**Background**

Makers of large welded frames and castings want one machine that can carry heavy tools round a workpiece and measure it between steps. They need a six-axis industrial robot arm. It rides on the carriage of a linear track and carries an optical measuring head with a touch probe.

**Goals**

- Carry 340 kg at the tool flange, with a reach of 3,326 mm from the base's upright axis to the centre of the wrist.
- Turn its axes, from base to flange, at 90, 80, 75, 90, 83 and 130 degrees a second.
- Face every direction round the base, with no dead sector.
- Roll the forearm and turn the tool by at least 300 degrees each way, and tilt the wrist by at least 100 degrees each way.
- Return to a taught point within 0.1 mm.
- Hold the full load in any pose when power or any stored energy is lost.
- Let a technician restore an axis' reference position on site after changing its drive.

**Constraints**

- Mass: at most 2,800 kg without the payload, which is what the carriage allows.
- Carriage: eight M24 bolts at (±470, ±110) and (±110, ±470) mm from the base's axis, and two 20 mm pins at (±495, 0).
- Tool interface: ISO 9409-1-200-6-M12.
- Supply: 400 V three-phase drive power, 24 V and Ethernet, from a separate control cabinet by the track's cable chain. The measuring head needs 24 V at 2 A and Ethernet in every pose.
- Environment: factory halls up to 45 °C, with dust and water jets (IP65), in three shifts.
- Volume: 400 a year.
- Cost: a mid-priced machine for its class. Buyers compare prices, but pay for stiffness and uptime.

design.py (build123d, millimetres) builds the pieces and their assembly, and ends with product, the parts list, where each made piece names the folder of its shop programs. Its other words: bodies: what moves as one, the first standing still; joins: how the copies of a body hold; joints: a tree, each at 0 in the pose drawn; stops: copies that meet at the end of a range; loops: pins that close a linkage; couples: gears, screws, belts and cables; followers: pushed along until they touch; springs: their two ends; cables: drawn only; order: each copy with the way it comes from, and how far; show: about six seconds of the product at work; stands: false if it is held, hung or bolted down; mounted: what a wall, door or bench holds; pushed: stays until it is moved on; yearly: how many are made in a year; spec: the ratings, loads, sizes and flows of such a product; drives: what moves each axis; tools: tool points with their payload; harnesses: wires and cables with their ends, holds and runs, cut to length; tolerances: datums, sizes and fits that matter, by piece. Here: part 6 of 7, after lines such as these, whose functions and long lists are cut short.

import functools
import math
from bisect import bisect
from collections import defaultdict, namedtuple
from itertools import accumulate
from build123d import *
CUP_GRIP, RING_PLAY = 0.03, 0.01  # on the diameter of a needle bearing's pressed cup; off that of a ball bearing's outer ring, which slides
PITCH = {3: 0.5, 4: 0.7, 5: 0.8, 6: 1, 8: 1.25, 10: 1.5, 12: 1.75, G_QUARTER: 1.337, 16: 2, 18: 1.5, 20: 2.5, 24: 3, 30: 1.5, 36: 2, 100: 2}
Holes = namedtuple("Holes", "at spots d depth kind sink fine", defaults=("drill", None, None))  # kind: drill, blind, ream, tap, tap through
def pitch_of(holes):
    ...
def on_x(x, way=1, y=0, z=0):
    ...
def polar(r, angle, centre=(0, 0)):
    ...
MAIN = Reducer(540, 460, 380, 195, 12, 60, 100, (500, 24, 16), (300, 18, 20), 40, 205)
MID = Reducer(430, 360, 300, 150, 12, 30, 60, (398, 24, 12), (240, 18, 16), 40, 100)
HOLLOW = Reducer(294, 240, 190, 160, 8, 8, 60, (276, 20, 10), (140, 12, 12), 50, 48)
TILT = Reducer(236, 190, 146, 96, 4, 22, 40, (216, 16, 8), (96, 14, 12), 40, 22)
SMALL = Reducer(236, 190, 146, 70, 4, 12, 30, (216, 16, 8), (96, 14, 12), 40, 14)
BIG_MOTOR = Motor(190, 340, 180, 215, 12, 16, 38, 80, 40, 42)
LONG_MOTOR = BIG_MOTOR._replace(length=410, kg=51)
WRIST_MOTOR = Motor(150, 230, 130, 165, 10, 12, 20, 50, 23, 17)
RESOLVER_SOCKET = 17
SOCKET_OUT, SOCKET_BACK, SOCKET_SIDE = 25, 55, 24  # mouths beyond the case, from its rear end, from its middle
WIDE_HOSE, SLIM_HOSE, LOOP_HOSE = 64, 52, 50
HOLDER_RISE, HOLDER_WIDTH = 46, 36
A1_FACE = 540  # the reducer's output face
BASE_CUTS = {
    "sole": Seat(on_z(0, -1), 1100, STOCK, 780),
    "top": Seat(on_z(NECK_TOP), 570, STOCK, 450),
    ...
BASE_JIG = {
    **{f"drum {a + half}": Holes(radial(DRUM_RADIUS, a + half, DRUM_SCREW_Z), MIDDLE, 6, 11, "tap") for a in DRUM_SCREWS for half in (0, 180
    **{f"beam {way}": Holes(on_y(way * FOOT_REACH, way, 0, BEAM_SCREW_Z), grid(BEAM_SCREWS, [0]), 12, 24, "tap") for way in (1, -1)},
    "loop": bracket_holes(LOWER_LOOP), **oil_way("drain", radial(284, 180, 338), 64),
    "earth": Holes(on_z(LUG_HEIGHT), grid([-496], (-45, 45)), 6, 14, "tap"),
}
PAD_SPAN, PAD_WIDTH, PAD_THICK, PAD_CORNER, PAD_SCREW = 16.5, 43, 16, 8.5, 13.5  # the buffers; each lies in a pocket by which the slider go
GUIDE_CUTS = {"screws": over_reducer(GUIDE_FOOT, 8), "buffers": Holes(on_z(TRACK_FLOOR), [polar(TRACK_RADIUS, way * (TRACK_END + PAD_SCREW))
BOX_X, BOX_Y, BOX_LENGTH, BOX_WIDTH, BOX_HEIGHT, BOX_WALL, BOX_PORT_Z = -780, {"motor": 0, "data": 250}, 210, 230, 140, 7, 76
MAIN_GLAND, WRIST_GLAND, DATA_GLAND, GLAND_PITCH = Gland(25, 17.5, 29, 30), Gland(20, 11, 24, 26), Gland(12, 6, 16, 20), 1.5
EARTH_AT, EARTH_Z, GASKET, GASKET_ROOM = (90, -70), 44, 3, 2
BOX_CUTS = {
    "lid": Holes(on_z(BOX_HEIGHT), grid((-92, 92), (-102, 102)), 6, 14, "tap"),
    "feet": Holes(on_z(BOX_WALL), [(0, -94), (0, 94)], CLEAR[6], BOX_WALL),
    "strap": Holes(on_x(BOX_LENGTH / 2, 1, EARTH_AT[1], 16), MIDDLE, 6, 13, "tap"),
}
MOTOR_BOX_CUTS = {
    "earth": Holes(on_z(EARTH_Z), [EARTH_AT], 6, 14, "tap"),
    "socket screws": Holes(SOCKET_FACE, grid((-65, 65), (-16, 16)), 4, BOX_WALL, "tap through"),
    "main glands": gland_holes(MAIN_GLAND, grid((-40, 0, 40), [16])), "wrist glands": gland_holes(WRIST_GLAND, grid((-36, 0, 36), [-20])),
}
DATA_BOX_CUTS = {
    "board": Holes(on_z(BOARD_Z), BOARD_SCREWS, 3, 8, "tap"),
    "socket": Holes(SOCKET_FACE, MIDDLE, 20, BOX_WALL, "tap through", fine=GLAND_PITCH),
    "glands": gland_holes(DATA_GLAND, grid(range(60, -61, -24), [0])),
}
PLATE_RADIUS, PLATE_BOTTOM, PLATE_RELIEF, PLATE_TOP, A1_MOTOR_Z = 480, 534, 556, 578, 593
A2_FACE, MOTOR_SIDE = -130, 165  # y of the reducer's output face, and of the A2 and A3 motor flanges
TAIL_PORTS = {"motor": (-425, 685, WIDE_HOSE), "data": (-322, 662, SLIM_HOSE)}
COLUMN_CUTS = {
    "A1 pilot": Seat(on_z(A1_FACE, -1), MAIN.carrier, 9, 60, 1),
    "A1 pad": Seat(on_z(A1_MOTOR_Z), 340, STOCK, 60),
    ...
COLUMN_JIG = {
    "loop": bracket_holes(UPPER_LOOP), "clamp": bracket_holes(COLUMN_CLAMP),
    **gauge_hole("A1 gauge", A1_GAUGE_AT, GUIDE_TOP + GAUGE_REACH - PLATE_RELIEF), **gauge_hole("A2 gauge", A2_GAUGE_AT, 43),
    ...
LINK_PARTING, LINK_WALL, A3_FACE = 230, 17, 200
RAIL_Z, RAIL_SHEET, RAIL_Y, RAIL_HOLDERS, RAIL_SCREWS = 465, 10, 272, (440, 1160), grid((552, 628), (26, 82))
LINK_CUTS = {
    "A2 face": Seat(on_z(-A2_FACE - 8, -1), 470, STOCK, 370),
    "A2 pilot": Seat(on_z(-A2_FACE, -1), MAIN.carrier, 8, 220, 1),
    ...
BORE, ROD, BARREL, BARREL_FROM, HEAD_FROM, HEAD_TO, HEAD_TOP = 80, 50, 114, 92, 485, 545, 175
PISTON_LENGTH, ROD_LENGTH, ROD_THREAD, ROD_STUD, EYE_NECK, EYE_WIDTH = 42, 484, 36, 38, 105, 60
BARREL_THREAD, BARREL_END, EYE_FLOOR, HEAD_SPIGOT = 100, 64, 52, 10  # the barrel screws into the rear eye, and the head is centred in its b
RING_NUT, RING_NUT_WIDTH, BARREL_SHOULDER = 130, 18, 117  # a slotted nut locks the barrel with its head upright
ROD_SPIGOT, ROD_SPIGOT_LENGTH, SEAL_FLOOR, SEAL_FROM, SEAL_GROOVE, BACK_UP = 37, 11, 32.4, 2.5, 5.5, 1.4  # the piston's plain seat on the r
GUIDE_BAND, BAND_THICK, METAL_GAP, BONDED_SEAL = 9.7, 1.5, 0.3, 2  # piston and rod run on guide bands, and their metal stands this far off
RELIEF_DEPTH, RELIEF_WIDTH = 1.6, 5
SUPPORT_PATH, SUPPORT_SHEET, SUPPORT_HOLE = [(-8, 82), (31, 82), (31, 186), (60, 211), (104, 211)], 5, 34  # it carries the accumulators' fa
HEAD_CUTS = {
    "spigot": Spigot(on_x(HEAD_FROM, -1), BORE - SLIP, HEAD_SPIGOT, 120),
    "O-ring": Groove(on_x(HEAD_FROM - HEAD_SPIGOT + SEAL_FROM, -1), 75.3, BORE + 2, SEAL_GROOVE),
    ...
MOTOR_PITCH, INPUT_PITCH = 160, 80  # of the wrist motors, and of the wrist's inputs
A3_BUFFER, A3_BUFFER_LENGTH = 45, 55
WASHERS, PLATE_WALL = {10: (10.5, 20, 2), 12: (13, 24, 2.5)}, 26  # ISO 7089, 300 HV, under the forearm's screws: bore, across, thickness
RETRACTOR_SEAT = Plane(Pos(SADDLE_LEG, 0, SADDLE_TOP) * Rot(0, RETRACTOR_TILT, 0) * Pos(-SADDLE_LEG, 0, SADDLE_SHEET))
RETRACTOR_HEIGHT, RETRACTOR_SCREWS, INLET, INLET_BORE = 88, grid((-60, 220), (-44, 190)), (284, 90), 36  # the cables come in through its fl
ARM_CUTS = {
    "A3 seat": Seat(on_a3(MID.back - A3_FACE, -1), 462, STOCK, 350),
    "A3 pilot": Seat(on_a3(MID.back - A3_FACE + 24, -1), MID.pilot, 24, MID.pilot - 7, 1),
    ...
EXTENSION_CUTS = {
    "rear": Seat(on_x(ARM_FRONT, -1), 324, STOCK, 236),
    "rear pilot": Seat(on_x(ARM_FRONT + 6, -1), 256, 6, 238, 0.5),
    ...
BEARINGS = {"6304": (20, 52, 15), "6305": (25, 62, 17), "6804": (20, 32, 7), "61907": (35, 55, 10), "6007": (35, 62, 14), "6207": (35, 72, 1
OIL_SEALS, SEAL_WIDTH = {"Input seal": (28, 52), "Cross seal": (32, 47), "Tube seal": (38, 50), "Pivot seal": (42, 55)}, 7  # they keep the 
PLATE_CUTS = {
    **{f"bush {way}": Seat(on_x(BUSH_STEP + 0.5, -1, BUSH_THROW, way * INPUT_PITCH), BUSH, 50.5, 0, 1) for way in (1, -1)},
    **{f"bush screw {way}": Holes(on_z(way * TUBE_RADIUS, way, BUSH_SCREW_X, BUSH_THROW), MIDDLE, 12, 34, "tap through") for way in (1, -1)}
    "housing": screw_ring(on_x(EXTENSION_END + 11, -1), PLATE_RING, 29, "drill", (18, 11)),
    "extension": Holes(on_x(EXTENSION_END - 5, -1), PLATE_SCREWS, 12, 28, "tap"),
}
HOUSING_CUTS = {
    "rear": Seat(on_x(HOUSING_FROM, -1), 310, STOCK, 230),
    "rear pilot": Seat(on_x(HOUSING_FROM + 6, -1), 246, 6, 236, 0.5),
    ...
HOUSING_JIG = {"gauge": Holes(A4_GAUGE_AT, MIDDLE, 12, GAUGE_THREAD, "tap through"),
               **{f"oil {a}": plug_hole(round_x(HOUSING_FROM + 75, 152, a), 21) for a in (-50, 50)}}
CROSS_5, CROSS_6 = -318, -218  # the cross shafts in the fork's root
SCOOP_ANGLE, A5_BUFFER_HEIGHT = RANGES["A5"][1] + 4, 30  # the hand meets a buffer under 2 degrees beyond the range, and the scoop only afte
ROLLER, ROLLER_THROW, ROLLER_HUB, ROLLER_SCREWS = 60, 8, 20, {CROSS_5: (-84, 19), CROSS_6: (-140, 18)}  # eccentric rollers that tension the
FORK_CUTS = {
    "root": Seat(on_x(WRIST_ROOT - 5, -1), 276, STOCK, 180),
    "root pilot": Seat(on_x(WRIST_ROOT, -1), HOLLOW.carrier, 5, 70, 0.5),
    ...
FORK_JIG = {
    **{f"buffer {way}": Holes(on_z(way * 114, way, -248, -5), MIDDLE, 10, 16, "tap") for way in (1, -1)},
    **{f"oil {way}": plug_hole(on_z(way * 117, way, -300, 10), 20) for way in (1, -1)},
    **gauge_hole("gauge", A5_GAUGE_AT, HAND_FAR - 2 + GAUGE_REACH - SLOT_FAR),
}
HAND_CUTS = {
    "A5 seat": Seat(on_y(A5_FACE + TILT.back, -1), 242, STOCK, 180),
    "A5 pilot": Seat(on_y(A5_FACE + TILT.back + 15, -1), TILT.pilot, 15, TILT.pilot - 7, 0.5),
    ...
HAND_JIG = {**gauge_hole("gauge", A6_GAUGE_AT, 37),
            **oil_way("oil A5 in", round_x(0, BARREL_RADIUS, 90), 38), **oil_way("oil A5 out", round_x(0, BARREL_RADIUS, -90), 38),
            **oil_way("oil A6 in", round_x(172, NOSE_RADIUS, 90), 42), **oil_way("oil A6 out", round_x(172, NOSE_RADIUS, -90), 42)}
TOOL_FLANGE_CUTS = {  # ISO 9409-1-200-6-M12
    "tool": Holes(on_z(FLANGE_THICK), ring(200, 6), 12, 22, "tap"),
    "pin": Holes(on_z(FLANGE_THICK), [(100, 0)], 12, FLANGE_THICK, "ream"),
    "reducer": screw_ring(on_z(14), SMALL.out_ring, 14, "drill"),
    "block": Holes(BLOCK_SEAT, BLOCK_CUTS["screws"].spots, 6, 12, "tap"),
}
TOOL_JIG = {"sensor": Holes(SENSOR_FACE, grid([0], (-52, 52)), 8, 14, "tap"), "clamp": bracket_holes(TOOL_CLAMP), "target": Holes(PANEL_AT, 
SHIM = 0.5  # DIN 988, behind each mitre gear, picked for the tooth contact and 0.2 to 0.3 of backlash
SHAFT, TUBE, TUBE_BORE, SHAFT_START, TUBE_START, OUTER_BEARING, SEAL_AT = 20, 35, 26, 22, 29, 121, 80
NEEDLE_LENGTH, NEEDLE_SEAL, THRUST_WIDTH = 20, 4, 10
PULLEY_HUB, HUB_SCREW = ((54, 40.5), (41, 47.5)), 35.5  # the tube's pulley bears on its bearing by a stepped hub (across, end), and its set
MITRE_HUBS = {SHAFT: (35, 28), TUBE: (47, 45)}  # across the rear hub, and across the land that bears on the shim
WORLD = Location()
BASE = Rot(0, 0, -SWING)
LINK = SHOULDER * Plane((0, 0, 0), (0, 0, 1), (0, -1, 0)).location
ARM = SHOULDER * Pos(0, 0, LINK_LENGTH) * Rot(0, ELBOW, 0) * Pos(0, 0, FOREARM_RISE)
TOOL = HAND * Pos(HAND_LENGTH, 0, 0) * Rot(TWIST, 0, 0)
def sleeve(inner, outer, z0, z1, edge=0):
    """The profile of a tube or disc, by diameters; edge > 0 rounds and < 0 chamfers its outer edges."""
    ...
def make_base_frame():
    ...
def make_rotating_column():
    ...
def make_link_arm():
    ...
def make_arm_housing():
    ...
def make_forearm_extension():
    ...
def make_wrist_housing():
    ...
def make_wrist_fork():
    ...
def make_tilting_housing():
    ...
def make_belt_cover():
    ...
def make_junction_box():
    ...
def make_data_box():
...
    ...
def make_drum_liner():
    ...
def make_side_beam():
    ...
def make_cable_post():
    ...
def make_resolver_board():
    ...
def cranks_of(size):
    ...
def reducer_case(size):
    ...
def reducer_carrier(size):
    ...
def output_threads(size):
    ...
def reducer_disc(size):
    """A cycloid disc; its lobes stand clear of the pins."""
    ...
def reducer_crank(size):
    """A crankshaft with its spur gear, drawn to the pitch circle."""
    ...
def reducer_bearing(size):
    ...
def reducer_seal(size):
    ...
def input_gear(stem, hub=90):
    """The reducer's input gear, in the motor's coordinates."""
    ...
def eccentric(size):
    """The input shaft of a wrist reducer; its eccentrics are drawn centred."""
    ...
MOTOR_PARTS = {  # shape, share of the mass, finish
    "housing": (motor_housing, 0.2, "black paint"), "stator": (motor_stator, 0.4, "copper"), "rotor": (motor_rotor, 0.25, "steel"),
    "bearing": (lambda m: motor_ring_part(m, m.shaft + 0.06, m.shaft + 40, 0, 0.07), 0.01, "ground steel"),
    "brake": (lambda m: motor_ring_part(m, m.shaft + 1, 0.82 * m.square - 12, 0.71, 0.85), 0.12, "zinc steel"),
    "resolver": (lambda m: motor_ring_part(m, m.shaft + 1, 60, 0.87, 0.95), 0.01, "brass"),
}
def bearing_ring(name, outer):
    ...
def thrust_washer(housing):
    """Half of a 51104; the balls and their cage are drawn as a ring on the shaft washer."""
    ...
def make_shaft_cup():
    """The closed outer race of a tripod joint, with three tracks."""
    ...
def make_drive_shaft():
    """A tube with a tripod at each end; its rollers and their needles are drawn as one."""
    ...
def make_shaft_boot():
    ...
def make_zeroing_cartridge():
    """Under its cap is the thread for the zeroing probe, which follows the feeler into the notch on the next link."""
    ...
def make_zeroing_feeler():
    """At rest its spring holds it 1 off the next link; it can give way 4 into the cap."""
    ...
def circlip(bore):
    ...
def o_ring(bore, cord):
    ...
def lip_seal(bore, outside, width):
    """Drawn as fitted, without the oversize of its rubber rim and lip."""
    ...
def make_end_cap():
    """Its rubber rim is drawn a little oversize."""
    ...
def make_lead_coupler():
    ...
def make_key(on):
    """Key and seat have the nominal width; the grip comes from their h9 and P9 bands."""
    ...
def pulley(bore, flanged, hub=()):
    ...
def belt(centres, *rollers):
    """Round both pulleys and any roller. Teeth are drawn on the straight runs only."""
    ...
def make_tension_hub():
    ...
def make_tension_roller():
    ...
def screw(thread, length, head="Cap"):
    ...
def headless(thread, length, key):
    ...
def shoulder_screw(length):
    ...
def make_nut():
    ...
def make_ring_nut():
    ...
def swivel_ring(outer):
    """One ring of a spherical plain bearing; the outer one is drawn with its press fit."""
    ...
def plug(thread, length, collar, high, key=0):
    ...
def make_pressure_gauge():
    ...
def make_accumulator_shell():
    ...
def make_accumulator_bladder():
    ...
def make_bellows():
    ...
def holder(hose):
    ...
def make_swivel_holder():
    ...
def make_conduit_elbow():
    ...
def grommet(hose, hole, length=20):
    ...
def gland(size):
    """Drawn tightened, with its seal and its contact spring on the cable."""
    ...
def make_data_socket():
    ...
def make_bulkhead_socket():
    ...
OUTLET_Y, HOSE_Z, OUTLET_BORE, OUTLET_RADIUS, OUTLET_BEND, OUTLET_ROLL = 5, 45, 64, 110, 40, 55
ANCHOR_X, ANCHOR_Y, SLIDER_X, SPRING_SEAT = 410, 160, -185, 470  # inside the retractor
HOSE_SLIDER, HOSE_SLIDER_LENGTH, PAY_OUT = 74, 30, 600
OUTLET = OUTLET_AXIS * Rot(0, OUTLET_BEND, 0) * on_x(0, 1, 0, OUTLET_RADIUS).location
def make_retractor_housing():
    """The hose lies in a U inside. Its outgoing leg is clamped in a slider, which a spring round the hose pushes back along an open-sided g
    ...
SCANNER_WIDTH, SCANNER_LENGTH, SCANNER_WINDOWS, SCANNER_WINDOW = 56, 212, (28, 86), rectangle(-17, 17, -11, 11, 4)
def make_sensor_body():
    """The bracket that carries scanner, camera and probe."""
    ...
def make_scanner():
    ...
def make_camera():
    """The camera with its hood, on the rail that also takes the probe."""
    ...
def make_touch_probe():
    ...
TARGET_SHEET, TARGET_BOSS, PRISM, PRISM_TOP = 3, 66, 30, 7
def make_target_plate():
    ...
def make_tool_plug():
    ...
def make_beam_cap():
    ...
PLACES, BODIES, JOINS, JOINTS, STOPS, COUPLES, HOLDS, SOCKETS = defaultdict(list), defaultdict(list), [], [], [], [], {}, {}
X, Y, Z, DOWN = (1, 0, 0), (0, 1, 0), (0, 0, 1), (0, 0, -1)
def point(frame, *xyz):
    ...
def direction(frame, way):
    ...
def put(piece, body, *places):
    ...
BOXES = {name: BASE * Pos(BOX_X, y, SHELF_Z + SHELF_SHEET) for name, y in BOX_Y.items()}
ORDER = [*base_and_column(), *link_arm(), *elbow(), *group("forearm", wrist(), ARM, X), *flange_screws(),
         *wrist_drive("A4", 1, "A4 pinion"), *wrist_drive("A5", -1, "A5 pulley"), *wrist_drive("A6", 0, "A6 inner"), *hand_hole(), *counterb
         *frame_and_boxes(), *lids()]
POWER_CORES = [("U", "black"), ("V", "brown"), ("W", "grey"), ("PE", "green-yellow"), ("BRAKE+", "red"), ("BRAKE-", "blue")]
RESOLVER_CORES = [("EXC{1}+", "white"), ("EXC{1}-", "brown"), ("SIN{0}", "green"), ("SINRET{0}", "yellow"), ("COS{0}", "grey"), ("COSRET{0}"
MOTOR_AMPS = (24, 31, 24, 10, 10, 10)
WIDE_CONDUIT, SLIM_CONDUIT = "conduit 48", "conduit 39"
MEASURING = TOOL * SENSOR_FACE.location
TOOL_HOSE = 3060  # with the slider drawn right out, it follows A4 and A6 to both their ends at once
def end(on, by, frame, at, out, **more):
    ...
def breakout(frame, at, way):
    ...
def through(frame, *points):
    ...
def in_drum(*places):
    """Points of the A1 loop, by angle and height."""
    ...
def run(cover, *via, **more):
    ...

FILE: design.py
def robot_harness():
    """Each motor and each resolver has a screened cable of its own. The screen ends on the gland at the box, and on the plug's shell at the motor."""
    ends = {"earth": end("Junction box-1", "ring M6", BOXES["motor"], (*EARTH_AT, EARTH_Z), (-1, 0, 0), row=list(Z))}
    cables, spots = [], MOTOR_BOX_CUTS["main glands"].spots + MOTOR_BOX_CUTS["wrist glands"].spots
    for k, ((housing, sockets), (y, z), amps) in enumerate(zip(SOCKETS.values(), spots, MOTOR_AMPS), 1):
        size, kind, d, brake = (BIG_MOTOR, "4x10", MAIN_GLAND.cable, " 1.5 mm2") if k <= 3 else (WRIST_MOTOR, "6x2.5", WRIST_GLAND.cable, "")
        ends[f"X30/{k}"] = end("Junction box-1", f"heavy-duty {6 + (k == 1)}", BOXES["motor"], (10 - BOX_LENGTH / 2, y, BOX_PORT_Z + z / 2), X, drawn="Bulkhead socket-1", amps=40, keyed="numbered sleeves", fitted_in_place=True)
        ends[f"J{k}"] = {"board": "Resolver board-1", "ref": f"J{k}", "keyed": "numbered sleeves", "fitted_in_place": True}
        ends[f"M{k}"] = end(housing, f"M{size.socket} 6", sockets, (0, -SOCKET_SIDE, 0), X, keyed="numbered sleeves")
        ends[f"R{k}"] = end(housing, f"M{RESOLVER_SOCKET} 8", sockets, (0, SOCKET_SIDE, 0), X, keyed="numbered sleeves")
        cores = [[f"{net}{k}", str(pin), str(pin), colour + brake * ("BRAKE" in net), (amps, amps, amps, 0, 1.5, 1.5)[pin - 1]] for pin, (net, colour) in enumerate(POWER_CORES, 1)]
        cables.append({"kind": f"{kind} screened robot cable 600 V", "d": d, "from": f"X30/{k}", "to": f"M{k}", "cores": cores})
        cables.append({"kind": "8x0.14 twisted-pair screened robot cable", "d": DATA_GLAND.cable, "from": f"J{k}", "to": f"R{k}",
                       "cores": [[net.format(k, (k + 1) // 2), str(pin), str(pin), colour, 0.05] for pin, (net, colour) in enumerate(RESOLVER_CORES, 1)]})
    holds = {name: place for name, place in HOLDS.items() if name.split()[0] == "drum" or "gland" in name or name.split()[-1] in TAIL_PORTS}
    holds |= {"motor fan": breakout(BASE, (-510, 0, 184), X), "data fan": breakout(BASE, (-520, 205, 184), (1, -0.3, 0)), "trunk": breakout(BASE, (*polar(353, 151), 163), (*polar(1, 61), 0)),
              "tail": breakout(WORLD, (-345, 10, 590), (-0.1, -0.8, 0.6)), "A1": breakout(WORLD, (-370, -10, 760), (0, 0.2, 1)), "A2": breakout(WORLD, (140, 520, 1050), X),
              "A3 motor": breakout(ARM, (40, 330, 215), (-1, -0.6, 0)), "A3 data": breakout(ARM, (60, 320, 135), (-1, -0.4, 0)),
              "wrist motor": breakout(ARM, (-300, 170, 215), (-1, 0.1, 0)), "wrist data": breakout(ARM, (-300, 170, 120), (-1, 0.1, 0))}
    runs = [
        *([f"J{k}", inside, f"data gland {k}", outside, "data fan"] for k, (inside, outside) in enumerate(zip([105] * 6, (190, 175, 165, 155, 155, 155)), 1)),
        *([f"X30/{k}", inside, f"motor gland {k}", outside, "motor fan"] for k, (inside, outside) in enumerate(zip((215, 215, 215, 220, 220, 220), (168, 157, 168, 165, 160, 170)), 1)), ["X30/1", 190, "earth"],
        run("sleeve", "data fan", 230, *through(BASE, (-400, 165, 178)), "trunk"), run("sleeve", "motor fan", 295, *through(BASE, (-400, 12, 180), (-338, 85, 170)), "trunk"), run("sleeve", "trunk", 99, "drum fixed"),
        run("sleeve", "drum fixed", 1700, *in_drum((45, 162), (20, 162), (-4, 162), (-22, 205), (-30, 309), (-22, 413), (-4, 456), *((angle, 456) for angle in range(20, 121, 20))), "drum moving"),
        run("sleeve", "drum moving", 290, *in_drum((158, 485)), "tail"),
        run("sleeve", "tail", 180, "A1"), run("sleeve", "A1", 220, "M1"), ["A1", 250, "R1"],
        run("conduit 29", "A1", 1070, [-340, 50, 1000], [-250, 190, 1150], [-80, 420, 1130], "A2"), run("sleeve", "A2", 155, "M2"), ["A2", 195, "R2"],
        run(WIDE_CONDUIT, "tail", 285, "tail motor"), run(SLIM_CONDUIT, "tail", 265, "tail data"),
        run(WIDE_CONDUIT, "tail motor", 115, "elbow motor", 1000, [-470, -440, 520], [-480, -500, 410], [-420, -540, 335], [-320, -550, 335], [-245, -520, 420], [-205, -470, 540], [-140, -425, 630], "column motor"),
        run(SLIM_CONDUIT, "tail data", 365, [-280, -320, 650], [-166, -335, 636], "column data"),
        run(WIDE_CONDUIT, "column motor", 800, [90, -440, 725], [230, -520, 830], [380, -510, 980], "shoulder motor"),
        run(SLIM_CONDUIT, "column data", 850, [90, -320, 640], [260, -350, 680], [410, -370, 780], [460, -360, 950], "shoulder data"),
        run(WIDE_CONDUIT, "shoulder motor", 2150, *through(LINK, (650, 0, 385), (1240, -30, 392)), *through(ARM, (40, -440, 20), (170, -480, 110), (320, -400, 170), (400, -200, 200)), "saddle motor"),
        run(SLIM_CONDUIT, "shoulder data", 2100, *through(LINK, (650, 0, 310), (1240, -30, 314)), *through(ARM, (50, -370, -10), (190, -400, 50), (290, -260, 130), (284, -80, 205)), "saddle data"),
        run(WIDE_CONDUIT, "saddle motor", 560, *through(ARM, (370, 270, 215), (270, 380, 215), (150, 380, 215)), "A3 motor"), run(WIDE_CONDUIT, "A3 motor", 350, "guard motor", 52, "wrist motor"),
        run(SLIM_CONDUIT, "saddle data", 370, *through(ARM, (260, 270, 195), (170, 340, 160)), "A3 data"), run(SLIM_CONDUIT, "A3 data", 360, "guard data", 52, "wrist data"),
        run("sleeve", "A3 motor", 730, *through(ARM, (-170, 310, 200), (-350, 420, 60)), "M3"), ["A3 data", 520, *through(ARM, (-140, 350, 130), (-250, 440, 40)), "R3"],
    ]
    for k, z, power, data in ((4, MOTOR_PITCH, 275, 225), (5, -MOTOR_PITCH, 495, 425), (6, 0, 350, 280)):
        runs += [["wrist motor", power, *through(ARM, (-390, 255, z + 60)), f"M{k}"], ["wrist data", data, *through(ARM, (-410, 215, z - 10)), f"R{k}"]]
    # The ends at the base are plugged later, once the boxes and the board are in
    return {"name": "Robot", "after": "@saddle", "ends": ends, "holds": holds, "runs": runs, "cables": cables, "wires": [["PE", "X30/1.7", "earth.1", "10 mm2 flex 600 V green-yellow"]]}


def bus_harness():
    wires = [("+24V", "red", 0.5), ("GND", "black", 0.5), ("RX+", "white", 0.05), ("RX-", "blue", 0.05), ("TX+", "yellow", 0.05), ("TX-", "orange", 0.05)]
    return {"name": "Bus", "after": "Resolver board-1", "runs": [run("twisted", "X31", 85, "J7")],
            "ends": {"X31": end("Data box-1", f"M{RESOLVER_SOCKET} 6", BOXES["data"], (12 - BOX_LENGTH / 2, 0, BOX_PORT_Z), X, drawn="Data socket-1"), "J7": {"board": "Resolver board-1", "ref": "J7"}},
            "wires": [[net, f"X31.{pin}", f"J7.{pin}", f"AWG22 {colour}", amps] for pin, (net, colour, amps) in enumerate(wires, 1)]}


def earth_strap(name, box, spot, length):
    """Bonds a box to the base frame."""
    ends = {"box": end(box, "ring M6", BOXES[name] * BOX_CUTS["strap"].at.location, (0, 0, 0), Y, row=direction(BASE, X)),
            "base": end("Base frame-1", "ring M6", BASE * BASE_JIG["earth"].at.location, (*spot, 0), (-1, 0, 0), row=list(Z))}
    return {"name": f"{name.capitalize()} box strap", "after": "Resolver board-1", "ends": ends, "runs": [["box", length, "base"]], "wires": [["PE", "box.1", "base.1", "10 mm2 flex green-yellow"]]}


def holder_of(name):
    piece, _, number = HOLDS[name]["by"].rpartition("-")
    return PLACES[piece][int(number) - 1]


def dress_harness():
    """From the track's cable chain over the post and the link arm, through the retractor, to the measuring head."""
    case = ARM * RETRACTOR_SEAT.location
    inside = lambda *spots: through(case, *((x, y, HOSE_Z) for x, y in spots))
    cores = [[net, str(pin), str(pin), colour, 2] for pin, (net, colour) in enumerate((("TOOL+", "brown"), ("TRIGGER", "white"), ("TOOL-", "blue"), ("READY", "black")), 1)]
    holds = {name: HOLDS[name] for name in ("post low", "post", "rail low", "rail high", "saddle supply", "slider", "tool")}
    holds |= {"anchor": {"by": "Retractor housing-1", **breakout(case, (ANCHOR_X, ANCHOR_Y, HOSE_Z), X)}, "head": breakout(holder_of("tool"), (40, 0, HOLDER_RISE), X)}
    return {
        "name": "Dress pack", "holds": holds,
        "cables": [{"kind": "4x0.75 robot cable", "d": 7, "from": "track", "to": "supply", "cores": cores}, {"kind": "Cat6 robot cable", "d": 7, "from": "track", "to": "data", "amps": 0.1}],
        "ends": {"track": {"by": "open", "at": point(holder_of("post low"), 50, 0, HOLDER_RISE), "out": direction(holder_of("post low"), (-1, 0, 0))},
                 "supply": end("Sensor body-1", "M12 4", MEASURING, (45, 30, 32), Y), "data": end("Sensor body-1", "M12 8", MEASURING, (15, 30, 32), Y)},
        "runs": [run(SLIM_CONDUIT, "track", 51, "post low", 1090, [-1150, 850, 490], [-1250, 830, 600], [-1220, 860, 800], [-1120, 880, 1080], "post", 4100,
                     [-1010, 700, 1470], [-970, 540, 1440], [-930, 380, 1200], [-860, 150, 850], [-720, -120, 520], [-540, -360, 330], [-330, -560, 250], [-110, -700, 290],
                     [70, -790, 450], [220, -820, 720], [330, -790, 1030], [430, -660, 1350], "rail low", 835, *through(LINK, (640, RAIL_Y, 300)), "rail high", 1020,
                     *through(ARM, (-230, -450, -50), (-126, -470, 50), (20, -440, 160), (140, -350, 260), (250, -220, 345)), "saddle supply"),
                 run("braid", "saddle supply", 480, *through(case, (INLET[0], 55, -45), (*INLET, 0)), *inside((340, 88), (440, 84), (488, 122), (460, ANCHOR_Y)), "anchor"),
                 run(f"{SLIM_CONDUIT} #322c58", "anchor", 930, *inside((100, 180), (-120, 195), (-250, 180), (-305, 105), (-285, 35), (-245, OUTLET_Y + 3)), "slider", TOOL_HOSE,
                     *inside((100, OUTLET_Y), (SPRING_SEAT, OUTLET_Y)), point(case * OUTLET, 0, 0, 20),
                     *through(ARM, (690, 190, 340), (810, 400, 190), (980, 630, -40), (1170, 740, -170), (1390, 700, -200), (1580, 550, -160)), *through(TOOL, (-90, 330, -30), (-10, 200, 60)), "tool", 41, "head"),
                 ["head", 175, "supply"], ["head", 160, "data"]]}


HARNESSES = [robot_harness(), bus_harness(), dress_harness(), *map(earth_strap, BOXES, ("Junction box-1", "Data box-1"), BASE_JIG["earth"].spots, (235, 275))]
SAG = [["arm", point(ARM, x, -30, z), direction(ARM, (1, 0, slope))] for x, z, slope in ((500, -158, -0.2), (850, -293, -0.45), (1119, -417, -0.4), (1380, -484, 0), (1556, -410, 0.55))]
SPARE_LEAD = [["flange", point(TOOL, 100 + u, 88 + k * 3, -60 + w), direction(TOOL, (-w, 0, u))] for k, (u, w) in enumerate(polar(55, 90 * k - 90) for k in range(9))]  # two loose turns behind the tool, for the wrist's travel
PROBE_LEAD = [
    {"d": 5, "finish": "white plastic", "through": SAG[:4]},
    {"d": 5, "finish": "black rubber", "through": [*SAG[3:], *SPARE_LEAD, ["flange", point(MEASURING, 73, 24, 40), direction(MEASURING, (0, -1, 0))]]}]
WEAR_RING, WEAR_RING_WIDTH = 72, 36  # four rubber rings, clipped round the tool's hose where it rubs on forearm and wrist; drawn where the hose hangs at rest
WEAR_RINGS = [{"d": WEAR_RING, "finish": "black rubber", "through": [["arm", point(ARM * Plane(at, z_dir=way).location, 0, 0, side * WEAR_RING_WIDTH / 2), direction(ARM, Vector(way).normalized())] for side in (-1, 1)]}
              for at, way in (((671, 122, 393), (0.65, 0.62, -0.45)), ((1184, 763, -100), (0.91, 0.2, -0.36)), ((1385, 752, -149), (0.94, -0.32, -0.08)), ((1584, 617, -133), (0.65, -0.74, 0.19)))]
ORDER.append({"put": put("Lead coupler", "arm", Plane(SAG[3][1], z_dir=SAG[3][2]).location), "from": list(DOWN), "travel": 50})


def copies(piece, shape):
    return [place * shape for place in PLACES[piece]]


if __name__ == "__main__":
    assembly = Compound(children=[
        *copies("Base frame", make_base_frame()),  # Base frame
        *copies("Rotating column", make_rotating_column()),  # Rotating column
        *copies("Link arm", make_link_arm()),  # Link arm
        *copies("Arm housing", make_arm_housing()),  # Arm housing
        *copies("Forearm extension", make_forearm_extension()),  # Forearm extension
        *copies("Wrist housing", make_wrist_housing()),  # Wrist housing
        *copies("Wrist fork", make_wrist_fork()),  # Wrist fork
        *copies("Tilting housing", make_tilting_housing()),  # Tilting housing
        *copies("Belt cover", make_belt_cover()),  # Belt cover
        *copies("Junction box", make_junction_box()),  # Junction box
        *copies("Data box", make_data_box()),  # Data box
        *copies("Tool bracket", make_tool_bracket()),  # Tool bracket
        *copies("Bearing cartridge", make_bearing_cartridge()),  # Bearing cartridge
        *copies("Trunnion", make_trunnion()),  # Trunnion
        *copies("Long cross shaft", make_long_cross_shaft()),  # Long cross shaft
        *copies("Short cross shaft", make_short_cross_shaft()),  # Short cross shaft
        *copies("Hollow pivot shaft", make_hollow_pivot_shaft()),  # Hollow pivot shaft
        *copies("Pinion shaft", make_pinion_shaft()),  # Pinion shaft
        *copies("Pulley shaft", make_pulley_shaft()),  # Pulley shaft
        *copies("Eccentric bush", make_eccentric_bush()),  # Eccentric bush
        *copies("Inner shaft", make_inner_shaft()),  # Inner shaft
        *copies("Pivot shaft", make_pivot_shaft()),  # Pivot shaft
        *copies("Tube shaft", make_tube_shaft()),  # Tube shaft
        *copies("Thrust sleeve", make_thrust_sleeve()),  # Thrust sleeve
        *copies("Bearing plate", make_bearing_plate()),  # Bearing plate
        *copies("Round cover", make_round_cover()),  # Round cover
        *copies("Cover cap", make_cover_cap()),  # Cover cap
        *copies("Tool flange", make_tool_flange()),  # Tool flange
        *copies("Rear pin", make_rear_pin()),  # Rear pin
        *copies("Lug pin", make_lug_pin()),  # Lug pin
        *copies("Piston", make_piston()),  # Piston
        *copies("Piston rod", make_piston_rod()),  # Piston rod
        *copies("Barrel", make_barrel()),  # Barrel
        *copies("Spur pinion", make_spur_pinion()),  # Spur pinion
        *copies("Spur wheel", make_spur_wheel()),  # Spur wheel
        *copies("Mitre gear", make_mitre_gear()),  # Mitre gear
        *copies("Hollow mitre gear", make_hollow_mitre_gear()),  # Hollow mitre gear
        *copies("Rear eye", make_rear_eye()),  # Rear eye
        *copies("Rod eye", make_rod_eye()),  # Rod eye
        *copies("Manifold head", make_manifold_head()),  # Manifold head
        *copies("Stop guide", make_stop_guide()),  # Stop guide
        *copies("Stop slider", make_stop_slider()),  # Stop slider
        *copies("Striker plate", make_striker_plate()),  # Striker plate
        *copies("Notch block", make_notch_block()),  # Notch block
        *copies("Zero block", make_zero_block()),  # Zero block
        *copies("Stop buffer", make_stop_buffer()),  # Stop buffer
        *copies("Pin spacer", make_pin_spacer()),  # Pin spacer
        *copies("Shoulder cover", make_shoulder_cover()),  # Shoulder cover
        *copies("Elbow cover", make_elbow_cover()),  # Elbow cover
        *copies("Oval plate", make_oval_plate()),  # Oval plate
        *copies("Hand hole cover", make_hand_hole_cover()),  # Hand hole cover
        *copies("Conduit rail", make_conduit_rail()),  # Conduit rail
        *copies("Elbow guard", make_elbow_guard()),  # Elbow guard
        *copies("Box shelf", make_box_shelf()),  # Box shelf
        *copies("Box lid", make_box_lid()),  # Box lid
        *copies("Shoulder buffer", make_shoulder_buffer()),  # Shoulder buffer
        *copies("Low bracket", make_low_bracket()),  # Low bracket
        *copies("Shoulder bracket", make_shoulder_bracket()),  # Shoulder bracket
        *copies("Retractor saddle", make_retractor_saddle()),  # Retractor saddle
        *copies("Accumulator guard", make_accumulator_guard()),  # Accumulator guard
        *copies("Accumulator support", make_accumulator_support()),  # Accumulator support
        *copies("Drum front", make_drum_front()),  # Drum front
        *copies("Drum rear", make_drum_rear()),  # Drum rear
        *copies("Drum liner", make_drum_liner()),  # Drum liner
        *copies("Side beam", make_side_beam()),  # Side beam
        *copies("Cable post", make_cable_post()),  # Cable post
        *copies("Beam sleeve", make_beam_sleeve()),  # Beam sleeve
        *copies("Post sleeve", make_post_sleeve()),  # Post sleeve
        *copies("Short roller spacer", make_short_roller_spacer()),  # Short roller spacer
        *copies("Long roller spacer", make_long_roller_spacer()),  # Long roller spacer
        *copies("Lid gasket", make_lid_gasket()),  # Lid gasket
        *copies("Resolver board", make_resolver_board()),  # Resolver board
        *copies("Shoulder ring", make_shoulder_ring()),  # Shoulder ring
        *copies("Packing plate", make_packing_plate()),  # Packing plate
        *copies("Cable tray", make_cable_tray()),  # Cable tray
        *copies("Hose bracket", make_hose_bracket()),  # Hose bracket
        *copies("Main reducer case", reducer_case(MAIN)),  # Main reducer case
        *copies("Main reducer carrier", reducer_carrier(MAIN)),  # Main reducer carrier

        *copies("Main reducer seal", reducer_seal(MAIN)),  # Main reducer seal
        *copies("Main reducer bearing", reducer_bearing(MAIN)),  # Main reducer bearing
        *copies("Main reducer disc", reducer_disc(MAIN)),  # Main reducer disc
        *copies("Main reducer crank", reducer_crank(MAIN)),  # Main reducer crank
        *copies("Elbow reducer case", reducer_case(MID)),  # Elbow reducer case
        *copies("Elbow reducer carrier", reducer_carrier(MID)),  # Elbow reducer carrier
        *copies("Elbow reducer seal", reducer_seal(MID)),  # Elbow reducer seal
        *copies("Elbow reducer bearing", reducer_bearing(MID)),  # Elbow reducer bearing
        *copies("Elbow reducer disc", reducer_disc(MID)),  # Elbow reducer disc
        *copies("Elbow reducer crank", reducer_crank(MID)),  # Elbow reducer crank
        *copies("Hollow reducer case", reducer_case(HOLLOW)),  # Hollow reducer case
        *copies("Hollow reducer carrier", reducer_carrier(HOLLOW)),  # Hollow reducer carrier
        *copies("Hollow reducer seal", reducer_seal(HOLLOW)),  # Hollow reducer seal
        *copies("Hollow reducer bearing", reducer_bearing(HOLLOW)),  # Hollow reducer bearing
        *copies("Hollow reducer disc", reducer_disc(HOLLOW)),  # Hollow reducer disc
        *copies("Tilt reducer case", reducer_case(TILT)),  # Tilt reducer case
        *copies("Tilt reducer carrier", reducer_carrier(TILT)),  # Tilt reducer carrier
        *copies("Tilt reducer seal", reducer_seal(TILT)),  # Tilt reducer seal
        *copies("Tilt reducer bearing", reducer_bearing(TILT)),  # Tilt reducer bearing
        *copies("Tilt reducer disc", reducer_disc(TILT)),  # Tilt reducer disc
        *copies("Wrist reducer case", reducer_case(SMALL)),  # Wrist reducer case
        *copies("Wrist reducer carrier", reducer_carrier(SMALL)),  # Wrist reducer carrier
        *copies("Wrist reducer seal", reducer_seal(SMALL)),  # Wrist reducer seal
        *copies("Wrist reducer bearing", reducer_bearing(SMALL)),  # Wrist reducer bearing
        *copies("Wrist reducer disc", reducer_disc(SMALL)),  # Wrist reducer disc
        *copies("A1 input gear", input_gear(A1_MOTOR_Z - A1_FACE + 0.97 * MAIN.length)),  # A1 input gear
        *copies("A2 input gear", input_gear(MOTOR_SIDE - A2_FACE - 0.8 * MAIN.length)),  # A2 input gear
        *copies("A3 input gear", input_gear(MOTOR_SIDE + A3_FACE - 0.8 * MID.length, MOTOR_SIDE + 47)),  # A3 input gear
        *copies("Hollow reducer eccentric", eccentric(HOLLOW)),  # Hollow reducer eccentric
        *copies("Tilt reducer eccentric", eccentric(TILT)),  # Tilt reducer eccentric
        *copies("Wrist reducer eccentric", eccentric(SMALL)),  # Wrist reducer eccentric
        *copies("Main motor housing", MOTOR_PARTS["housing"][0](BIG_MOTOR)),  # Main motor housing
        *copies("Main motor stator", MOTOR_PARTS["stator"][0](BIG_MOTOR)),  # Main motor stator
        *copies("Main motor rotor", MOTOR_PARTS["rotor"][0](BIG_MOTOR)),  # Main motor rotor
        *copies("Main motor bearing", MOTOR_PARTS["bearing"][0](BIG_MOTOR)),  # Main motor bearing
        *copies("Main motor brake", MOTOR_PARTS["brake"][0](BIG_MOTOR)),  # Main motor brake
        *copies("Main motor resolver", MOTOR_PARTS["resolver"][0](BIG_MOTOR)),  # Main motor resolver
        *copies("Shoulder motor housing", MOTOR_PARTS["housing"][0](LONG_MOTOR)),  # Shoulder motor housing
        *copies("Shoulder motor stator", MOTOR_PARTS["stator"][0](LONG_MOTOR)),  # Shoulder motor stator
        *copies("Shoulder motor rotor", MOTOR_PARTS["rotor"][0](LONG_MOTOR)),  # Shoulder motor rotor
        *copies("Shoulder motor bearing", MOTOR_PARTS["bearing"][0](LONG_MOTOR)),  # Shoulder motor bearing
        *copies("Shoulder motor brake", MOTOR_PARTS["brake"][0](LONG_MOTOR)),  # Shoulder motor brake
        *copies("Shoulder motor resolver", MOTOR_PARTS["resolver"][0](LONG_MOTOR)),  # Shoulder motor resolver
        *copies("Wrist motor housing", MOTOR_PARTS["housing"][0](WRIST_MOTOR)),  # Wrist motor housing
        *copies("Wrist motor stator", MOTOR_PARTS["stator"][0](WRIST_MOTOR)),  # Wrist motor stator
        *copies("Wrist motor rotor", MOTOR_PARTS["rotor"][0](WRIST_MOTOR)),  # Wrist motor rotor
        *copies("Wrist motor bearing", MOTOR_PARTS["bearing"][0](WRIST_MOTOR)),  # Wrist motor bearing
        *copies("Wrist motor brake", MOTOR_PARTS["brake"][0](WRIST_MOTOR)),  # Wrist motor brake
        *copies("Wrist motor resolver", MOTOR_PARTS["resolver"][0](WRIST_MOTOR)),  # Wrist motor resolver
        *copies("Shaft cup", make_shaft_cup()),  # Shaft cup
        *copies("Drive shaft", make_drive_shaft()),  # Drive shaft
        *copies("Shaft boot", make_shaft_boot()),  # Shaft boot
        *copies("Zeroing cartridge", make_zeroing_cartridge()),  # Zeroing cartridge
        *copies("Zeroing feeler", make_zeroing_feeler()),  # Zeroing feeler
        *copies("Bearing 6304 outer ring", bearing_ring("6304", True)),  # Bearing 6304 outer ring
        *copies("Bearing 6304 inner ring", bearing_ring("6304", False)),  # Bearing 6304 inner ring
        *copies("Bearing 6305 outer ring", bearing_ring("6305", True)),  # Bearing 6305 outer ring
        *copies("Bearing 6305 inner ring", bearing_ring("6305", False)),  # Bearing 6305 inner ring
        *copies("Bearing 6007 outer ring", bearing_ring("6007", True)),  # Bearing 6007 outer ring
        *copies("Bearing 6007 inner ring", bearing_ring("6007", False)),  # Bearing 6007 inner ring
        *copies("Bearing 6207 outer ring", bearing_ring("6207", True)),  # Bearing 6207 outer ring
        *copies("Bearing 6207 inner ring", bearing_ring("6207", False)),  # Bearing 6207 inner ring
        *copies("Bearing 6804 outer ring", bearing_ring("6804", True)),  # Bearing 6804 outer ring
        *copies("Bearing 6804 inner ring", bearing_ring("6804", False)),  # Bearing 6804 inner ring
        *copies("Bearing 61907 outer ring", bearing_ring("61907", True)),  # Bearing 61907 outer ring
        *copies("Bearing 61907 inner ring", bearing_ring("61907", False)),  # Bearing 61907 inner ring
        *copies("Bearing 6307 outer ring", bearing_ring("6307", True)),  # Bearing 6307 outer ring
        *copies("Bearing 6307 inner ring", bearing_ring("6307", False)),  # Bearing 6307 inner ring
        *copies("Bearing 61920 outer ring", bearing_ring("61920", True)),  # Bearing 61920 outer ring
        *copies("Bearing 61920 inner ring", bearing_ring("61920", False)),  # Bearing 61920 inner ring
        *copies("Needle bearing", revolved(sleeve(SHAFT + 0.06, TUBE_BORE + CUP_GRIP, 0, NEEDLE_LENGTH, -0.3))),  # Needle bearing
        *copies("Thrust bearing shaft washer", thrust_washer(False)),  # Thrust bearing shaft washer
        *copies("Thrust bearing housing washer", thrust_washer(True)),  # Thrust bearing housing washer
        *copies("Circlip 52", circlip(52)),  # Circlip 52
        *copies("Circlip 62", circlip(62)),  # Circlip 62
        *copies("Circlip 90", circlip(90)),  # Circlip 90
        *copies("Circlip 55", circlip(55)),  # Circlip 55
        *copies("O-ring 455", o_ring(455, 3)),  # O-ring 455
        *copies("O-ring 355", o_ring(355, 3)),  # O-ring 355
        *copies("O-ring 255", o_ring(255, 3)),  # O-ring 255
        *copies("O-ring 235", o_ring(235, 3)),  # O-ring 235
        *copies("O-ring 185", o_ring(185, 3)),  # O-ring 185
        *copies("O-ring 165", o_ring(165, 3)),  # O-ring 165
        *copies("O-ring 111", o_ring(111, 3)),  # O-ring 111
        *copies("O-ring 75", o_ring(75, 3)),  # O-ring 75
        *copies("O-ring 71", o_ring(71, 3)),  # O-ring 71
        *copies("O-ring 67", o_ring(67, 3)),  # O-ring 67
        *copies("O-ring 66", o_ring(66, 3)),  # O-ring 66
        *copies("O-ring 32", o_ring(32, 3)),  # O-ring 32
        *copies("Shaft seal", lip_seal(60, 80, 8)),  # Shaft seal
        *copies("Input seal", lip_seal(*OIL_SEALS["Input seal"], SEAL_WIDTH)),  # Input seal
        *copies("Cross seal", lip_seal(*OIL_SEALS["Cross seal"], SEAL_WIDTH)),  # Cross seal
        *copies("Tube seal", lip_seal(*OIL_SEALS["Tube seal"], SEAL_WIDTH)),  # Tube seal
        *copies("Pivot seal", lip_seal(*OIL_SEALS["Pivot seal"], SEAL_WIDTH)),  # Pivot seal
        *copies("Needle seal", revolved(sleeve(SHAFT, TUBE_BORE, 0, NEEDLE_SEAL, -0.3))),  # Needle seal
        *copies("Back-up ring", revolved(sleeve(SEAL_FLOOR, ROD_SPIGOT, 0, BACK_UP))),  # Back-up ring
        *copies("Head back-up ring", revolved(sleeve(HEAD_CUTS["O-ring"].inner, BORE, 0, BACK_UP))),  # Head back-up ring
        *copies("Shim 20", revolved(sleeve(SHAFT + 0.1, MITRE_HUBS[SHAFT][1], 0, SHIM))),  # Shim 20
        *copies("Shim 35", revolved(sleeve(TUBE + 0.1, MITRE_HUBS[TUBE][1], 0, SHIM))),  # Shim 35
        *copies("Washer M10", revolved(sleeve(*WASHERS[10][:2], 0, WASHERS[10][2]))),  # Washer M10
        *copies("Washer M12", revolved(sleeve(*WASHERS[12][:2], 0, WASHERS[12][2]))),  # Washer M12
        *copies("End cap", make_end_cap()),  # End cap
        *copies("Rod seal", lip_seal(ROD, 60, 7)),  # Rod seal
        *copies("Piston seal", revolved(sleeve(68, BORE, 0, 10))),  # Piston seal
        *copies("Rod wiper", lip_seal(ROD, 58, 5)),  # Rod wiper
        *copies("Piston band", revolved(sleeve(BORE - 2 * BAND_THICK, BORE - 0.06, 0, GUIDE_BAND))),  # Piston band
        *copies("Rod band", revolved(sleeve(ROD, ROD + 2 * BAND_THICK, 0, GUIDE_BAND))),  # Rod band
        *copies("Bonded seal M30", revolved(sleeve(31, 39, 0, BONDED_SEAL))),  # Bonded seal M30
        *copies("Bonded seal G", revolved(sleeve(13.7, 20.6, 0, BONDED_SEAL))),  # Bonded seal G
        *copies("Stem grommet", grommet(26, SUPPORT_HOLE, SUPPORT_SHEET)),  # Stem grommet
        *copies("Key", make_key(SHAFT)),  # Key
        *copies("Low key", make_key(TUBE)),  # Low key
        *copies("Tool pin", revolved(sleeve(0, 12.012, 0, 24, -1))),  # Tool pin
        *copies("Pulley", pulley(SHAFT, True)),  # Pulley
        *copies("Plain pulley", pulley(SHAFT, False)),  # Plain pulley
        *copies("Hollow pulley", pulley(TUBE, False)),  # Hollow pulley
        *copies("Hub pulley", pulley(TUBE, False, PULLEY_HUB)),  # Hub pulley
        *copies("Tension hub", make_tension_hub()),  # Tension hub
        *copies("Tension roller", make_tension_roller()),  # Tension roller
        *copies("Belt 380", belt(INPUT_PITCH)),  # Belt 380
        *copies("Belt 660", belt(-CROSS_6, ROLLER_SCREWS[CROSS_6])),  # Belt 660
        *copies("Belt 860", belt(-CROSS_5, ROLLER_SCREWS[CROSS_5])),  # Belt 860
        *copies("Swivel outer ring", swivel_ring(True)),  # Swivel outer ring
        *copies("Swivel inner ring", swivel_ring(False)),  # Swivel inner ring
        *copies("Ring nut", make_ring_nut()),  # Ring nut
        *copies("Rod bush", revolved(sleeve(50.13, 60.08, 0, EYE_WIDTH, -1))),  # Rod bush
        *copies("Accumulator shell", make_accumulator_shell()),  # Accumulator shell
        *copies("Accumulator bladder", make_accumulator_bladder()),  # Accumulator bladder
        *copies("Pressure gauge", make_pressure_gauge()),  # Pressure gauge
        *copies("Bellows", make_bellows()),  # Bellows
        *copies("Oil plug", plug(18, 12, 23, 4, 8)),  # Oil plug
        *copies("Lifting plug", plug(24, 20, 50, 6, 14)),  # Lifting plug
        *copies("Blanking plug", headless(18, 10, 8)),  # Blanking plug
        *copies("Pressure plug", plug(18, 12, 24, 5, 8)),  # Pressure plug
        *copies("Burst plug", plug(18, 12, 24, 10, 8)),  # Burst plug
        *copies("Fill valve", plug(18, 12, 24, 22)),  # Fill valve
        *copies("Breather", plug(10, 10, 14, 8, 5)),  # Breather
        *copies("Short shoulder screw", shoulder_screw(PAD_THICK)),  # Short shoulder screw
        *copies("Set screw M5x8", headless(5, 8, 2.5)),  # Set screw M5x8
        *copies("Set screw M12x35", headless(12, 35, 6)),  # Set screw M12x35
        *copies("Set screw M12x40", headless(12, 40, 6)),  # Set screw M12x40
        *copies("Sealing washer", revolved(sleeve(6.4, 12, 0, 1.6))),  # Sealing washer
        *copies("Wrist buffer", plug(10, 14, 40, A5_BUFFER_HEIGHT)),  # Wrist buffer
        *copies("Elbow buffer", plug(12, 18, A3_BUFFER, A3_BUFFER_LENGTH)),  # Elbow buffer
        *copies("Wide holder", holder(WIDE_HOSE)),  # Wide holder
        *copies("Conduit elbow", make_conduit_elbow()),  # Conduit elbow
        *copies("Swivel holder", make_swivel_holder()),  # Swivel holder
        *copies("Slim holder", holder(SLIM_HOSE)),  # Slim holder
        *copies("Slim grommet", grommet(SLIM_HOSE, SLIM_HOSE + 12)),  # Slim grommet
        *copies("Main gland", gland(MAIN_GLAND)),  # Main gland
        *copies("Wrist gland", gland(WRIST_GLAND)),  # Wrist gland
        *copies("Data gland", gland(DATA_GLAND)),  # Data gland
        *copies("Bulkhead socket", make_bulkhead_socket()),  # Bulkhead socket
        *copies("Data socket", make_data_socket()),  # Data socket
        *copies("Retractor housing", make_retractor_housing()),  # Retractor housing
        *copies("Retractor slider", revolved(sleeve(SLIM_HOSE, HOSE_SLIDER, SLIDER_X - HOSE_SLIDER_LENGTH, SLIDER_X))),  # Retractor slider
        *copies("Retractor coil", revolved(sleeve(64, 70, SLIDER_X, SPRING_SEAT))),  # Retractor coil
        *copies("Sensor body", make_sensor_body()),  # Sensor body
        *copies("Scanner head", make_scanner()),  # Scanner head
        *copies("Scanner window", flat(SCANNER_WINDOW, 2, {})),  # Scanner window
        *copies("Scanner boot", revolved([(0, 0), (14, 0), (14, 8), (11, 8), (7, 44, 2), (0, 44)])),  # Scanner boot
        *copies("Clamp knob", revolved([(0, 0), (6, 0), (6, 6), (14, 6, 2), (14, 18, 4), (0, 18)])),  # Clamp knob
        *copies("Camera", make_camera()),  # Camera
        *copies("Target plate", make_target_plate()),  # Target plate
        *copies("Target prism", revolved(sleeve(0, PRISM, TARGET_SHEET, PRISM_TOP))),  # Target prism
        *copies("Tool plug", make_tool_plug()),  # Tool plug
        *copies("Beam cap", make_beam_cap()),  # Beam cap
        *copies("Touch probe", make_touch_probe()),  # Touch probe
        *copies("Lead coupler", make_lead_coupler()),  # Lead coupler
        *copies("Loop holder", holder(LOOP_HOSE)),  # Loop holder
        *copies("Lock nut M12", make_nut()),  # Lock nut M12
        *copies("Button screw M5x16", screw(5, 16, "Button")),  # Button screw M5x16
        *copies("Button screw M6x12", screw(6, 12, "Button")),  # Button screw M6x12
        *copies("Button screw M6x16", screw(6, 16, "Button")),  # Button screw M6x16
        *copies("Button screw M8x12", screw(8, 12, "Button")),  # Button screw M8x12
        *copies("Button screw M8x14", screw(8, 14, "Button")),  # Button screw M8x14
        *copies("Button screw M8x16", screw(8, 16, "Button")),  # Button screw M8x16
        *copies("Button screw M8x20", screw(8, 20, "Button")),  # Button screw M8x20
        *copies("Screw M3x8", screw(3, 8)),  # Screw M3x8
        *copies("Screw M4x10", screw(4, 10)),  # Screw M4x10
        *copies("Screw M6x12", screw(6, 12)),  # Screw M6x12
        *copies("Screw M6x20", screw(6, 20)),  # Screw M6x20
        *copies("Screw M6x35", screw(6, 35)),  # Screw M6x35
        *copies("Screw M6x40", screw(6, 40)),  # Screw M6x40
        *copies("Screw M8x20", screw(8, 20)),  # Screw M8x20
        *copies("Screw M8x25", screw(8, 25)),  # Screw M8x25
        *copies("Screw M8x40", screw(8, 40)),  # Screw M8x40
        *copies("Screw M8x45", screw(8, 45)),  # Screw M8x45
        *copies("Screw M8x60", screw(8, 60)),  # Screw M8x60
        *copies("Screw M8x70", screw(8, 70)),  # Screw M8x70
        *copies("Screw M8x80", screw(8, 80)),  # Screw M8x80
        *copies("Screw M10x20", screw(10, 20)),  # Screw M10x20
        *copies("Screw M10x30", screw(10, 30)),  # Screw M10x30
        *copies("Screw M10x40", screw(10, 40)),  # Screw M10x40
        *copies("Screw M10x50", screw(10, 50)),  # Screw M10x50
        *copies("Screw M10x60", screw(10, 60)),  # Screw M10x60
        *copies("Screw M12x30", screw(12, 30)),  # Screw M12x30
        *copies("Screw M12x35", screw(12, 35)),  # Screw M12x35
        *copies("Screw M12x50", screw(12, 50)),  # Screw M12x50
        *copies("Screw M12x80", screw(12, 80)),  # Screw M12x80
        *copies("Screw M12x130", screw(12, 130)),  # Screw M12x130
        *copies("Screw M12x180", screw(12, 180)),  # Screw M12x180
        *copies("Screw M16x60", screw(16, 60)),  # Screw M16x60
        *copies("Screw M16x70", screw(16, 70)),  # Screw M16x70
        *copies("Screw M16x80", screw(16, 80)),  # Screw M16x80
        *copies("Screw M20x70", screw(20, 70)),  # Screw M20x70
    ])


# ================================================================ product
WHITE, BLACK = "#e9e6d8 paint", "#1d1c1e paint"
# The aluminium castings come from the foundry solution-treated and aged (T6). The link arm's ductile iron is a 600 MPa grade.
IRON, LIGHT_ALLOY, MILD, WELDABLE, TOUGH, GEAR_STEEL = "ductile iron", "aluminium A356", "mild steel S235", "structural steel S355", "alloy steel 42CrMo4", "case-hardening steel 16MnCr5"
UNITS = {
    MAIN: "cycloidal reducer 540 with angular-contact main bearings, 12000 N m rated, 30000 N m peak",
    MID: "cycloidal reducer 430 with angular-contact main bearings, 10000 N m rated, 20000 N m peak",
    HOLLOW: "hollow cycloidal reducer 294 with main bearings, 2700 N m rated, 6000 N m peak, 13000 N m at an emergency stop",
    TILT: "cycloidal reducer 236 x 96 with main bearings, 1600 N m at 15 rpm, 2200 N m at 5 rpm, 4000 N m peak, 8000 N m at an emergency stop",
    SMALL: "flat cycloidal reducer 236 x 70 with main bearings, 1225 N m at 15 rpm, 1700 N m at 5 rpm, 3060 N m peak, 6100 N m at an emergency stop",
    LONG_MOTOR: "AC servo motor 190, long, 62 N m, 190 N m peak, 10 kW, with resolver and 130 N m brake",
    BIG_MOTOR: "AC servo motor 190, 48 N m, 150 N m peak, 8 kW, with resolver and 100 N m brake",
    WRIST_MOTOR: "AC servo motor 150, 16 N m, 50 N m peak, 3.5 kW, with resolver and 36 N m brake",
}
STANDARDS, TENSIONER = {"Screw": "ISO4762", "Button": "ISO7380", "Set": "ISO4026"}, "eccentric tension roller 60 x 27 on a sealed ball bearing, throw 8"
ACCUMULATOR, RETRACTOR, MEASURING_HEAD = "bladder accumulator 4 l, 330 bar, nitrogen", "spring hose retractor for a 60 mm dress pack", "optical measuring head with touch probe, 24 V"
TARGET = "retro-reflector on a plate, for a laser tracker"
TRIPOD_SHAFT = "plunging tripod drive shaft 44 x 975, booted and greased for life, 60 N m, 5000 rpm, keyed bores 20 H7"
SWIVEL_BEARING = "spherical plain bearing GE 60, 60 x 90 x 44, sealed, PTFE-lined, 345 kN"
GAUGE, THRUST_BEARING = "zeroing cartridge M12 with sprung feeler pin and protective cap", "single-direction thrust ball bearing, bore 20, 35 across, 10 high (51104)"


def thread(d, start, end, male=True, pitch=None, at=WORLD):
    return {"male": male, "d": d, "pitch": pitch or PITCH[d], "from": point(at, 0, 0, start), "to": point(at, 0, 0, end)}


def tapped(*tables):
    return [{"male": False, "d": holes.d, "pitch": pitch_of(holes), "from": point(holes.at.location, *spot, 0), "to": point(holes.at.location, *spot, -holes.depth)}
            for table in tables for holes in table.values() if isinstance(holes, Holes) and holes.kind.startswith("tap") for spot in holes.spots]


def made(name, material, finish, threads=None):
    return {name: {"folder": name.lower().replace(" ", "_"), "material": material, "finish": finish, **({"threads": threads} if threads else {})}}


def bought(name, material, finish, grams, **more):
    return {"bought": name, "material": material, "finish": finish, "grams": round(grams), **more}


def cable_gland(size, grams):
    name = f"EMC cable gland M{size.thread} x {GLAND_PITCH} for one {size.cable} mm screened cable, nickel-plated brass, with O-ring, IP68"
    return bought(name, "brass", "nickel", grams, threads=[thread(size.thread, 0, -BOX_WALL, pitch=GLAND_PITCH)])


def ball_bearing(size, grams):
    name = f"sealed ball bearing {size} 2RS C3, {' x '.join(map(str, BEARINGS[size]))}"
    return {f"Bearing {size} {side} ring": bought(name, "bearing steel", "ground steel", share * grams) for side, share in (("outer", 0.72), ("inner", 0.28))}


def reducer_pieces(label, size, paint):
    shares = {"case": 0.3, "carrier": 0.38, "bearing": 0.04, "disc": 0.08, "crank": 0.026} if cranks_of(size) else {"case": 0.33, "carrier": 0.43, "bearing": 0.04, "disc": 0.08}
    pieces = {f"{label} {part}": bought(UNITS[size], "steel", paint if part == "case" else "steel", 1000 * share * size.kg) for part, share in shares.items()}
    if size is not HOLLOW:
        pieces[f"{label} carrier"]["threads"] = tapped({"output": output_threads(size)})
    return {**pieces, f"{label} seal": bought(UNITS[size], "rubber", "black rubber", 2 * size.kg)}


PIECES = {
    **made("Base frame", IRON, WHITE, tapped(BASE_CUTS, BASE_JIG)),
    **made("Rotating column", IRON, WHITE, tapped(COLUMN_CUTS, COLUMN_JIG)),
    **made("Link arm", IRON, WHITE, tapped(LINK_CUTS)),
    **made("Arm housing", LIGHT_ALLOY, WHITE, tapped(ARM_CUTS)),
    **made("Forearm extension", LIGHT_ALLOY, WHITE, tapped(EXTENSION_CUTS)),
    **made("Wrist housing", LIGHT_ALLOY, WHITE, tapped(HOUSING_CUTS, HOUSING_JIG)),
    **made("Wrist fork", LIGHT_ALLOY, WHITE, tapped(FORK_CUTS, FORK_JIG)),
    **made("Tilting housing", LIGHT_ALLOY, WHITE, tapped(HAND_CUTS, HAND_JIG)),
    **made("Belt cover", LIGHT_ALLOY, WHITE),
    **made("Junction box", LIGHT_ALLOY, BLACK, tapped(BOX_CUTS, MOTOR_BOX_CUTS)),
    **made("Data box", LIGHT_ALLOY, BLACK, tapped(BOX_CUTS, DATA_BOX_CUTS)),
    **made("Tool bracket", LIGHT_ALLOY, "#d8d4ca paint", tapped(TOOL_JIG)),
    **made("Bearing cartridge", "steel C45", "steel"),
    **made("Trunnion", TOUGH, "steel"),
    **made("Long cross shaft", TOUGH, "steel"),
    **made("Short cross shaft", TOUGH, "steel"),
    **made("Hollow pivot shaft", TOUGH, "steel"),
    **made("Pinion shaft", TOUGH, "steel"),
    **made("Pulley shaft", TOUGH, "steel"),
    **made("Eccentric bush", "steel C45", "steel"),
    **made("Inner shaft", "steel C45", "steel"),
    **made("Pivot shaft", "steel C45", "steel"),
    **made("Tube shaft", TOUGH, "steel"),
    **made("Thrust sleeve", "steel C45", "steel"),
    **made("Bearing plate", "aluminium 6061-T6", WHITE, tapped(PLATE_CUTS)),
    **made("Round cover", TOUGH, WHITE),
    **made("Cover cap", "aluminium 6061-T6", WHITE),
    **made("Tool flange", TOUGH, "steel", tapped(TOOL_FLANGE_CUTS)),
    **made("Rear pin", TOUGH, "blackened steel"),
    **made("Lug pin", TOUGH, "blackened steel"),
    **made("Piston", "steel C45", "steel", [thread(ROD_THREAD, 0, PISTON_SEAT, False)]),
    **made("Piston rod", "steel C45", "chrome", [thread(ROD_THREAD, -ROD_SPIGOT_LENGTH - RELIEF_WIDTH, 1 - PISTON_LENGTH), thread(ROD_THREAD, ROD_LENGTH + RELIEF_WIDTH, ROD_LENGTH + ROD_STUD)]),
    **made("Barrel", WELDABLE, BLACK, [*tapped(BARREL_CUTS), thread(BARREL_THREAD, BARREL_SHOULDER - RELIEF_WIDTH, BARREL_END, at=on_x(0).location)]),
    **made("Spur pinion", GEAR_STEEL, "steel"),
    **made("Spur wheel", GEAR_STEEL, "steel"),
    **made("Mitre gear", GEAR_STEEL, "steel"),
    **made("Hollow mitre gear", GEAR_STEEL, "steel"),
    **made("Rear eye", WELDABLE, BLACK, [*tapped(REAR_EYE_CUTS), thread(BARREL_THREAD, BARREL_FROM, BARREL_END - 4, False, at=on_x(0).location)]),
    **made("Rod eye", "steel C45", BLACK, tapped(ROD_EYE_CUTS)),
    **made("Manifold head", WELDABLE, BLACK, tapped(HEAD_CUTS)),
    **made("Stop guide", WELDABLE, "blackened steel", tapped(GUIDE_CUTS)),
    **made("Stop slider", "steel C45", "blackened steel"),
    **made("Striker plate", "steel C45", "blackened steel"),
    **made("Notch block", "steel C45", WHITE),
    **made("Zero block", "steel C45", "blackened steel"),
    **made("Stop buffer", "rubber NBR", "black rubber"),
    **made("Pin spacer", WELDABLE, "zinc steel"),
    **made("Shoulder cover", MILD, WHITE),
    **made("Elbow cover", MILD, WHITE),
    **made("Oval plate", MILD, WHITE),
    **made("Hand hole cover", "aluminium 5052-H32", WHITE),
    **made("Conduit rail", WELDABLE, BLACK),
    **made("Elbow guard", "aluminium 5052-H32", BLACK),
    **made("Box shelf", MILD, BLACK, tapped({"boxes": SHELF_TAPS, "trays": TRAY_TAPS})),
    **made("Box lid", "aluminium 5052-H32", BLACK),
    **made("Shoulder buffer", "rubber NBR", "black rubber"),
    **made("Low bracket", MILD, BLACK),
    **made("Shoulder bracket", WELDABLE, BLACK),
    **made("Retractor saddle", "aluminium 5052-H32", BLACK),
    **made("Accumulator guard", MILD, BLACK),
    **made("Accumulator support", MILD, BLACK, tapped({"guard": SUPPORT_TAPS})),
    **made("Drum front", MILD, BLACK),
    **made("Drum rear", MILD, BLACK),
    **made("Drum liner", "acetal (POM)", "black plastic", tapped(LINER_TAPS)),
    **made("Side beam", MILD, BLACK, tapped(BEAM_CUTS)),
    **made("Cable post", MILD, BLACK),
    **made("Beam sleeve", WELDABLE, "zinc steel"),
    **made("Post sleeve", WELDABLE, "zinc steel"),
    **made("Short roller spacer", WELDABLE, "zinc steel"),
    **made("Long roller spacer", WELDABLE, "zinc steel"),
    **made("Lid gasket", "foam", "black rubber"),
    **made("Resolver board", "FR4", "green plastic"),
    **made("Shoulder ring", MILD, WHITE),
    **made("Packing plate", MILD, BLACK),
    **made("Cable tray", MILD, BLACK),
    **made("Hose bracket", MILD, BLACK),
    **reducer_pieces("Main reducer", MAIN, BLACK),
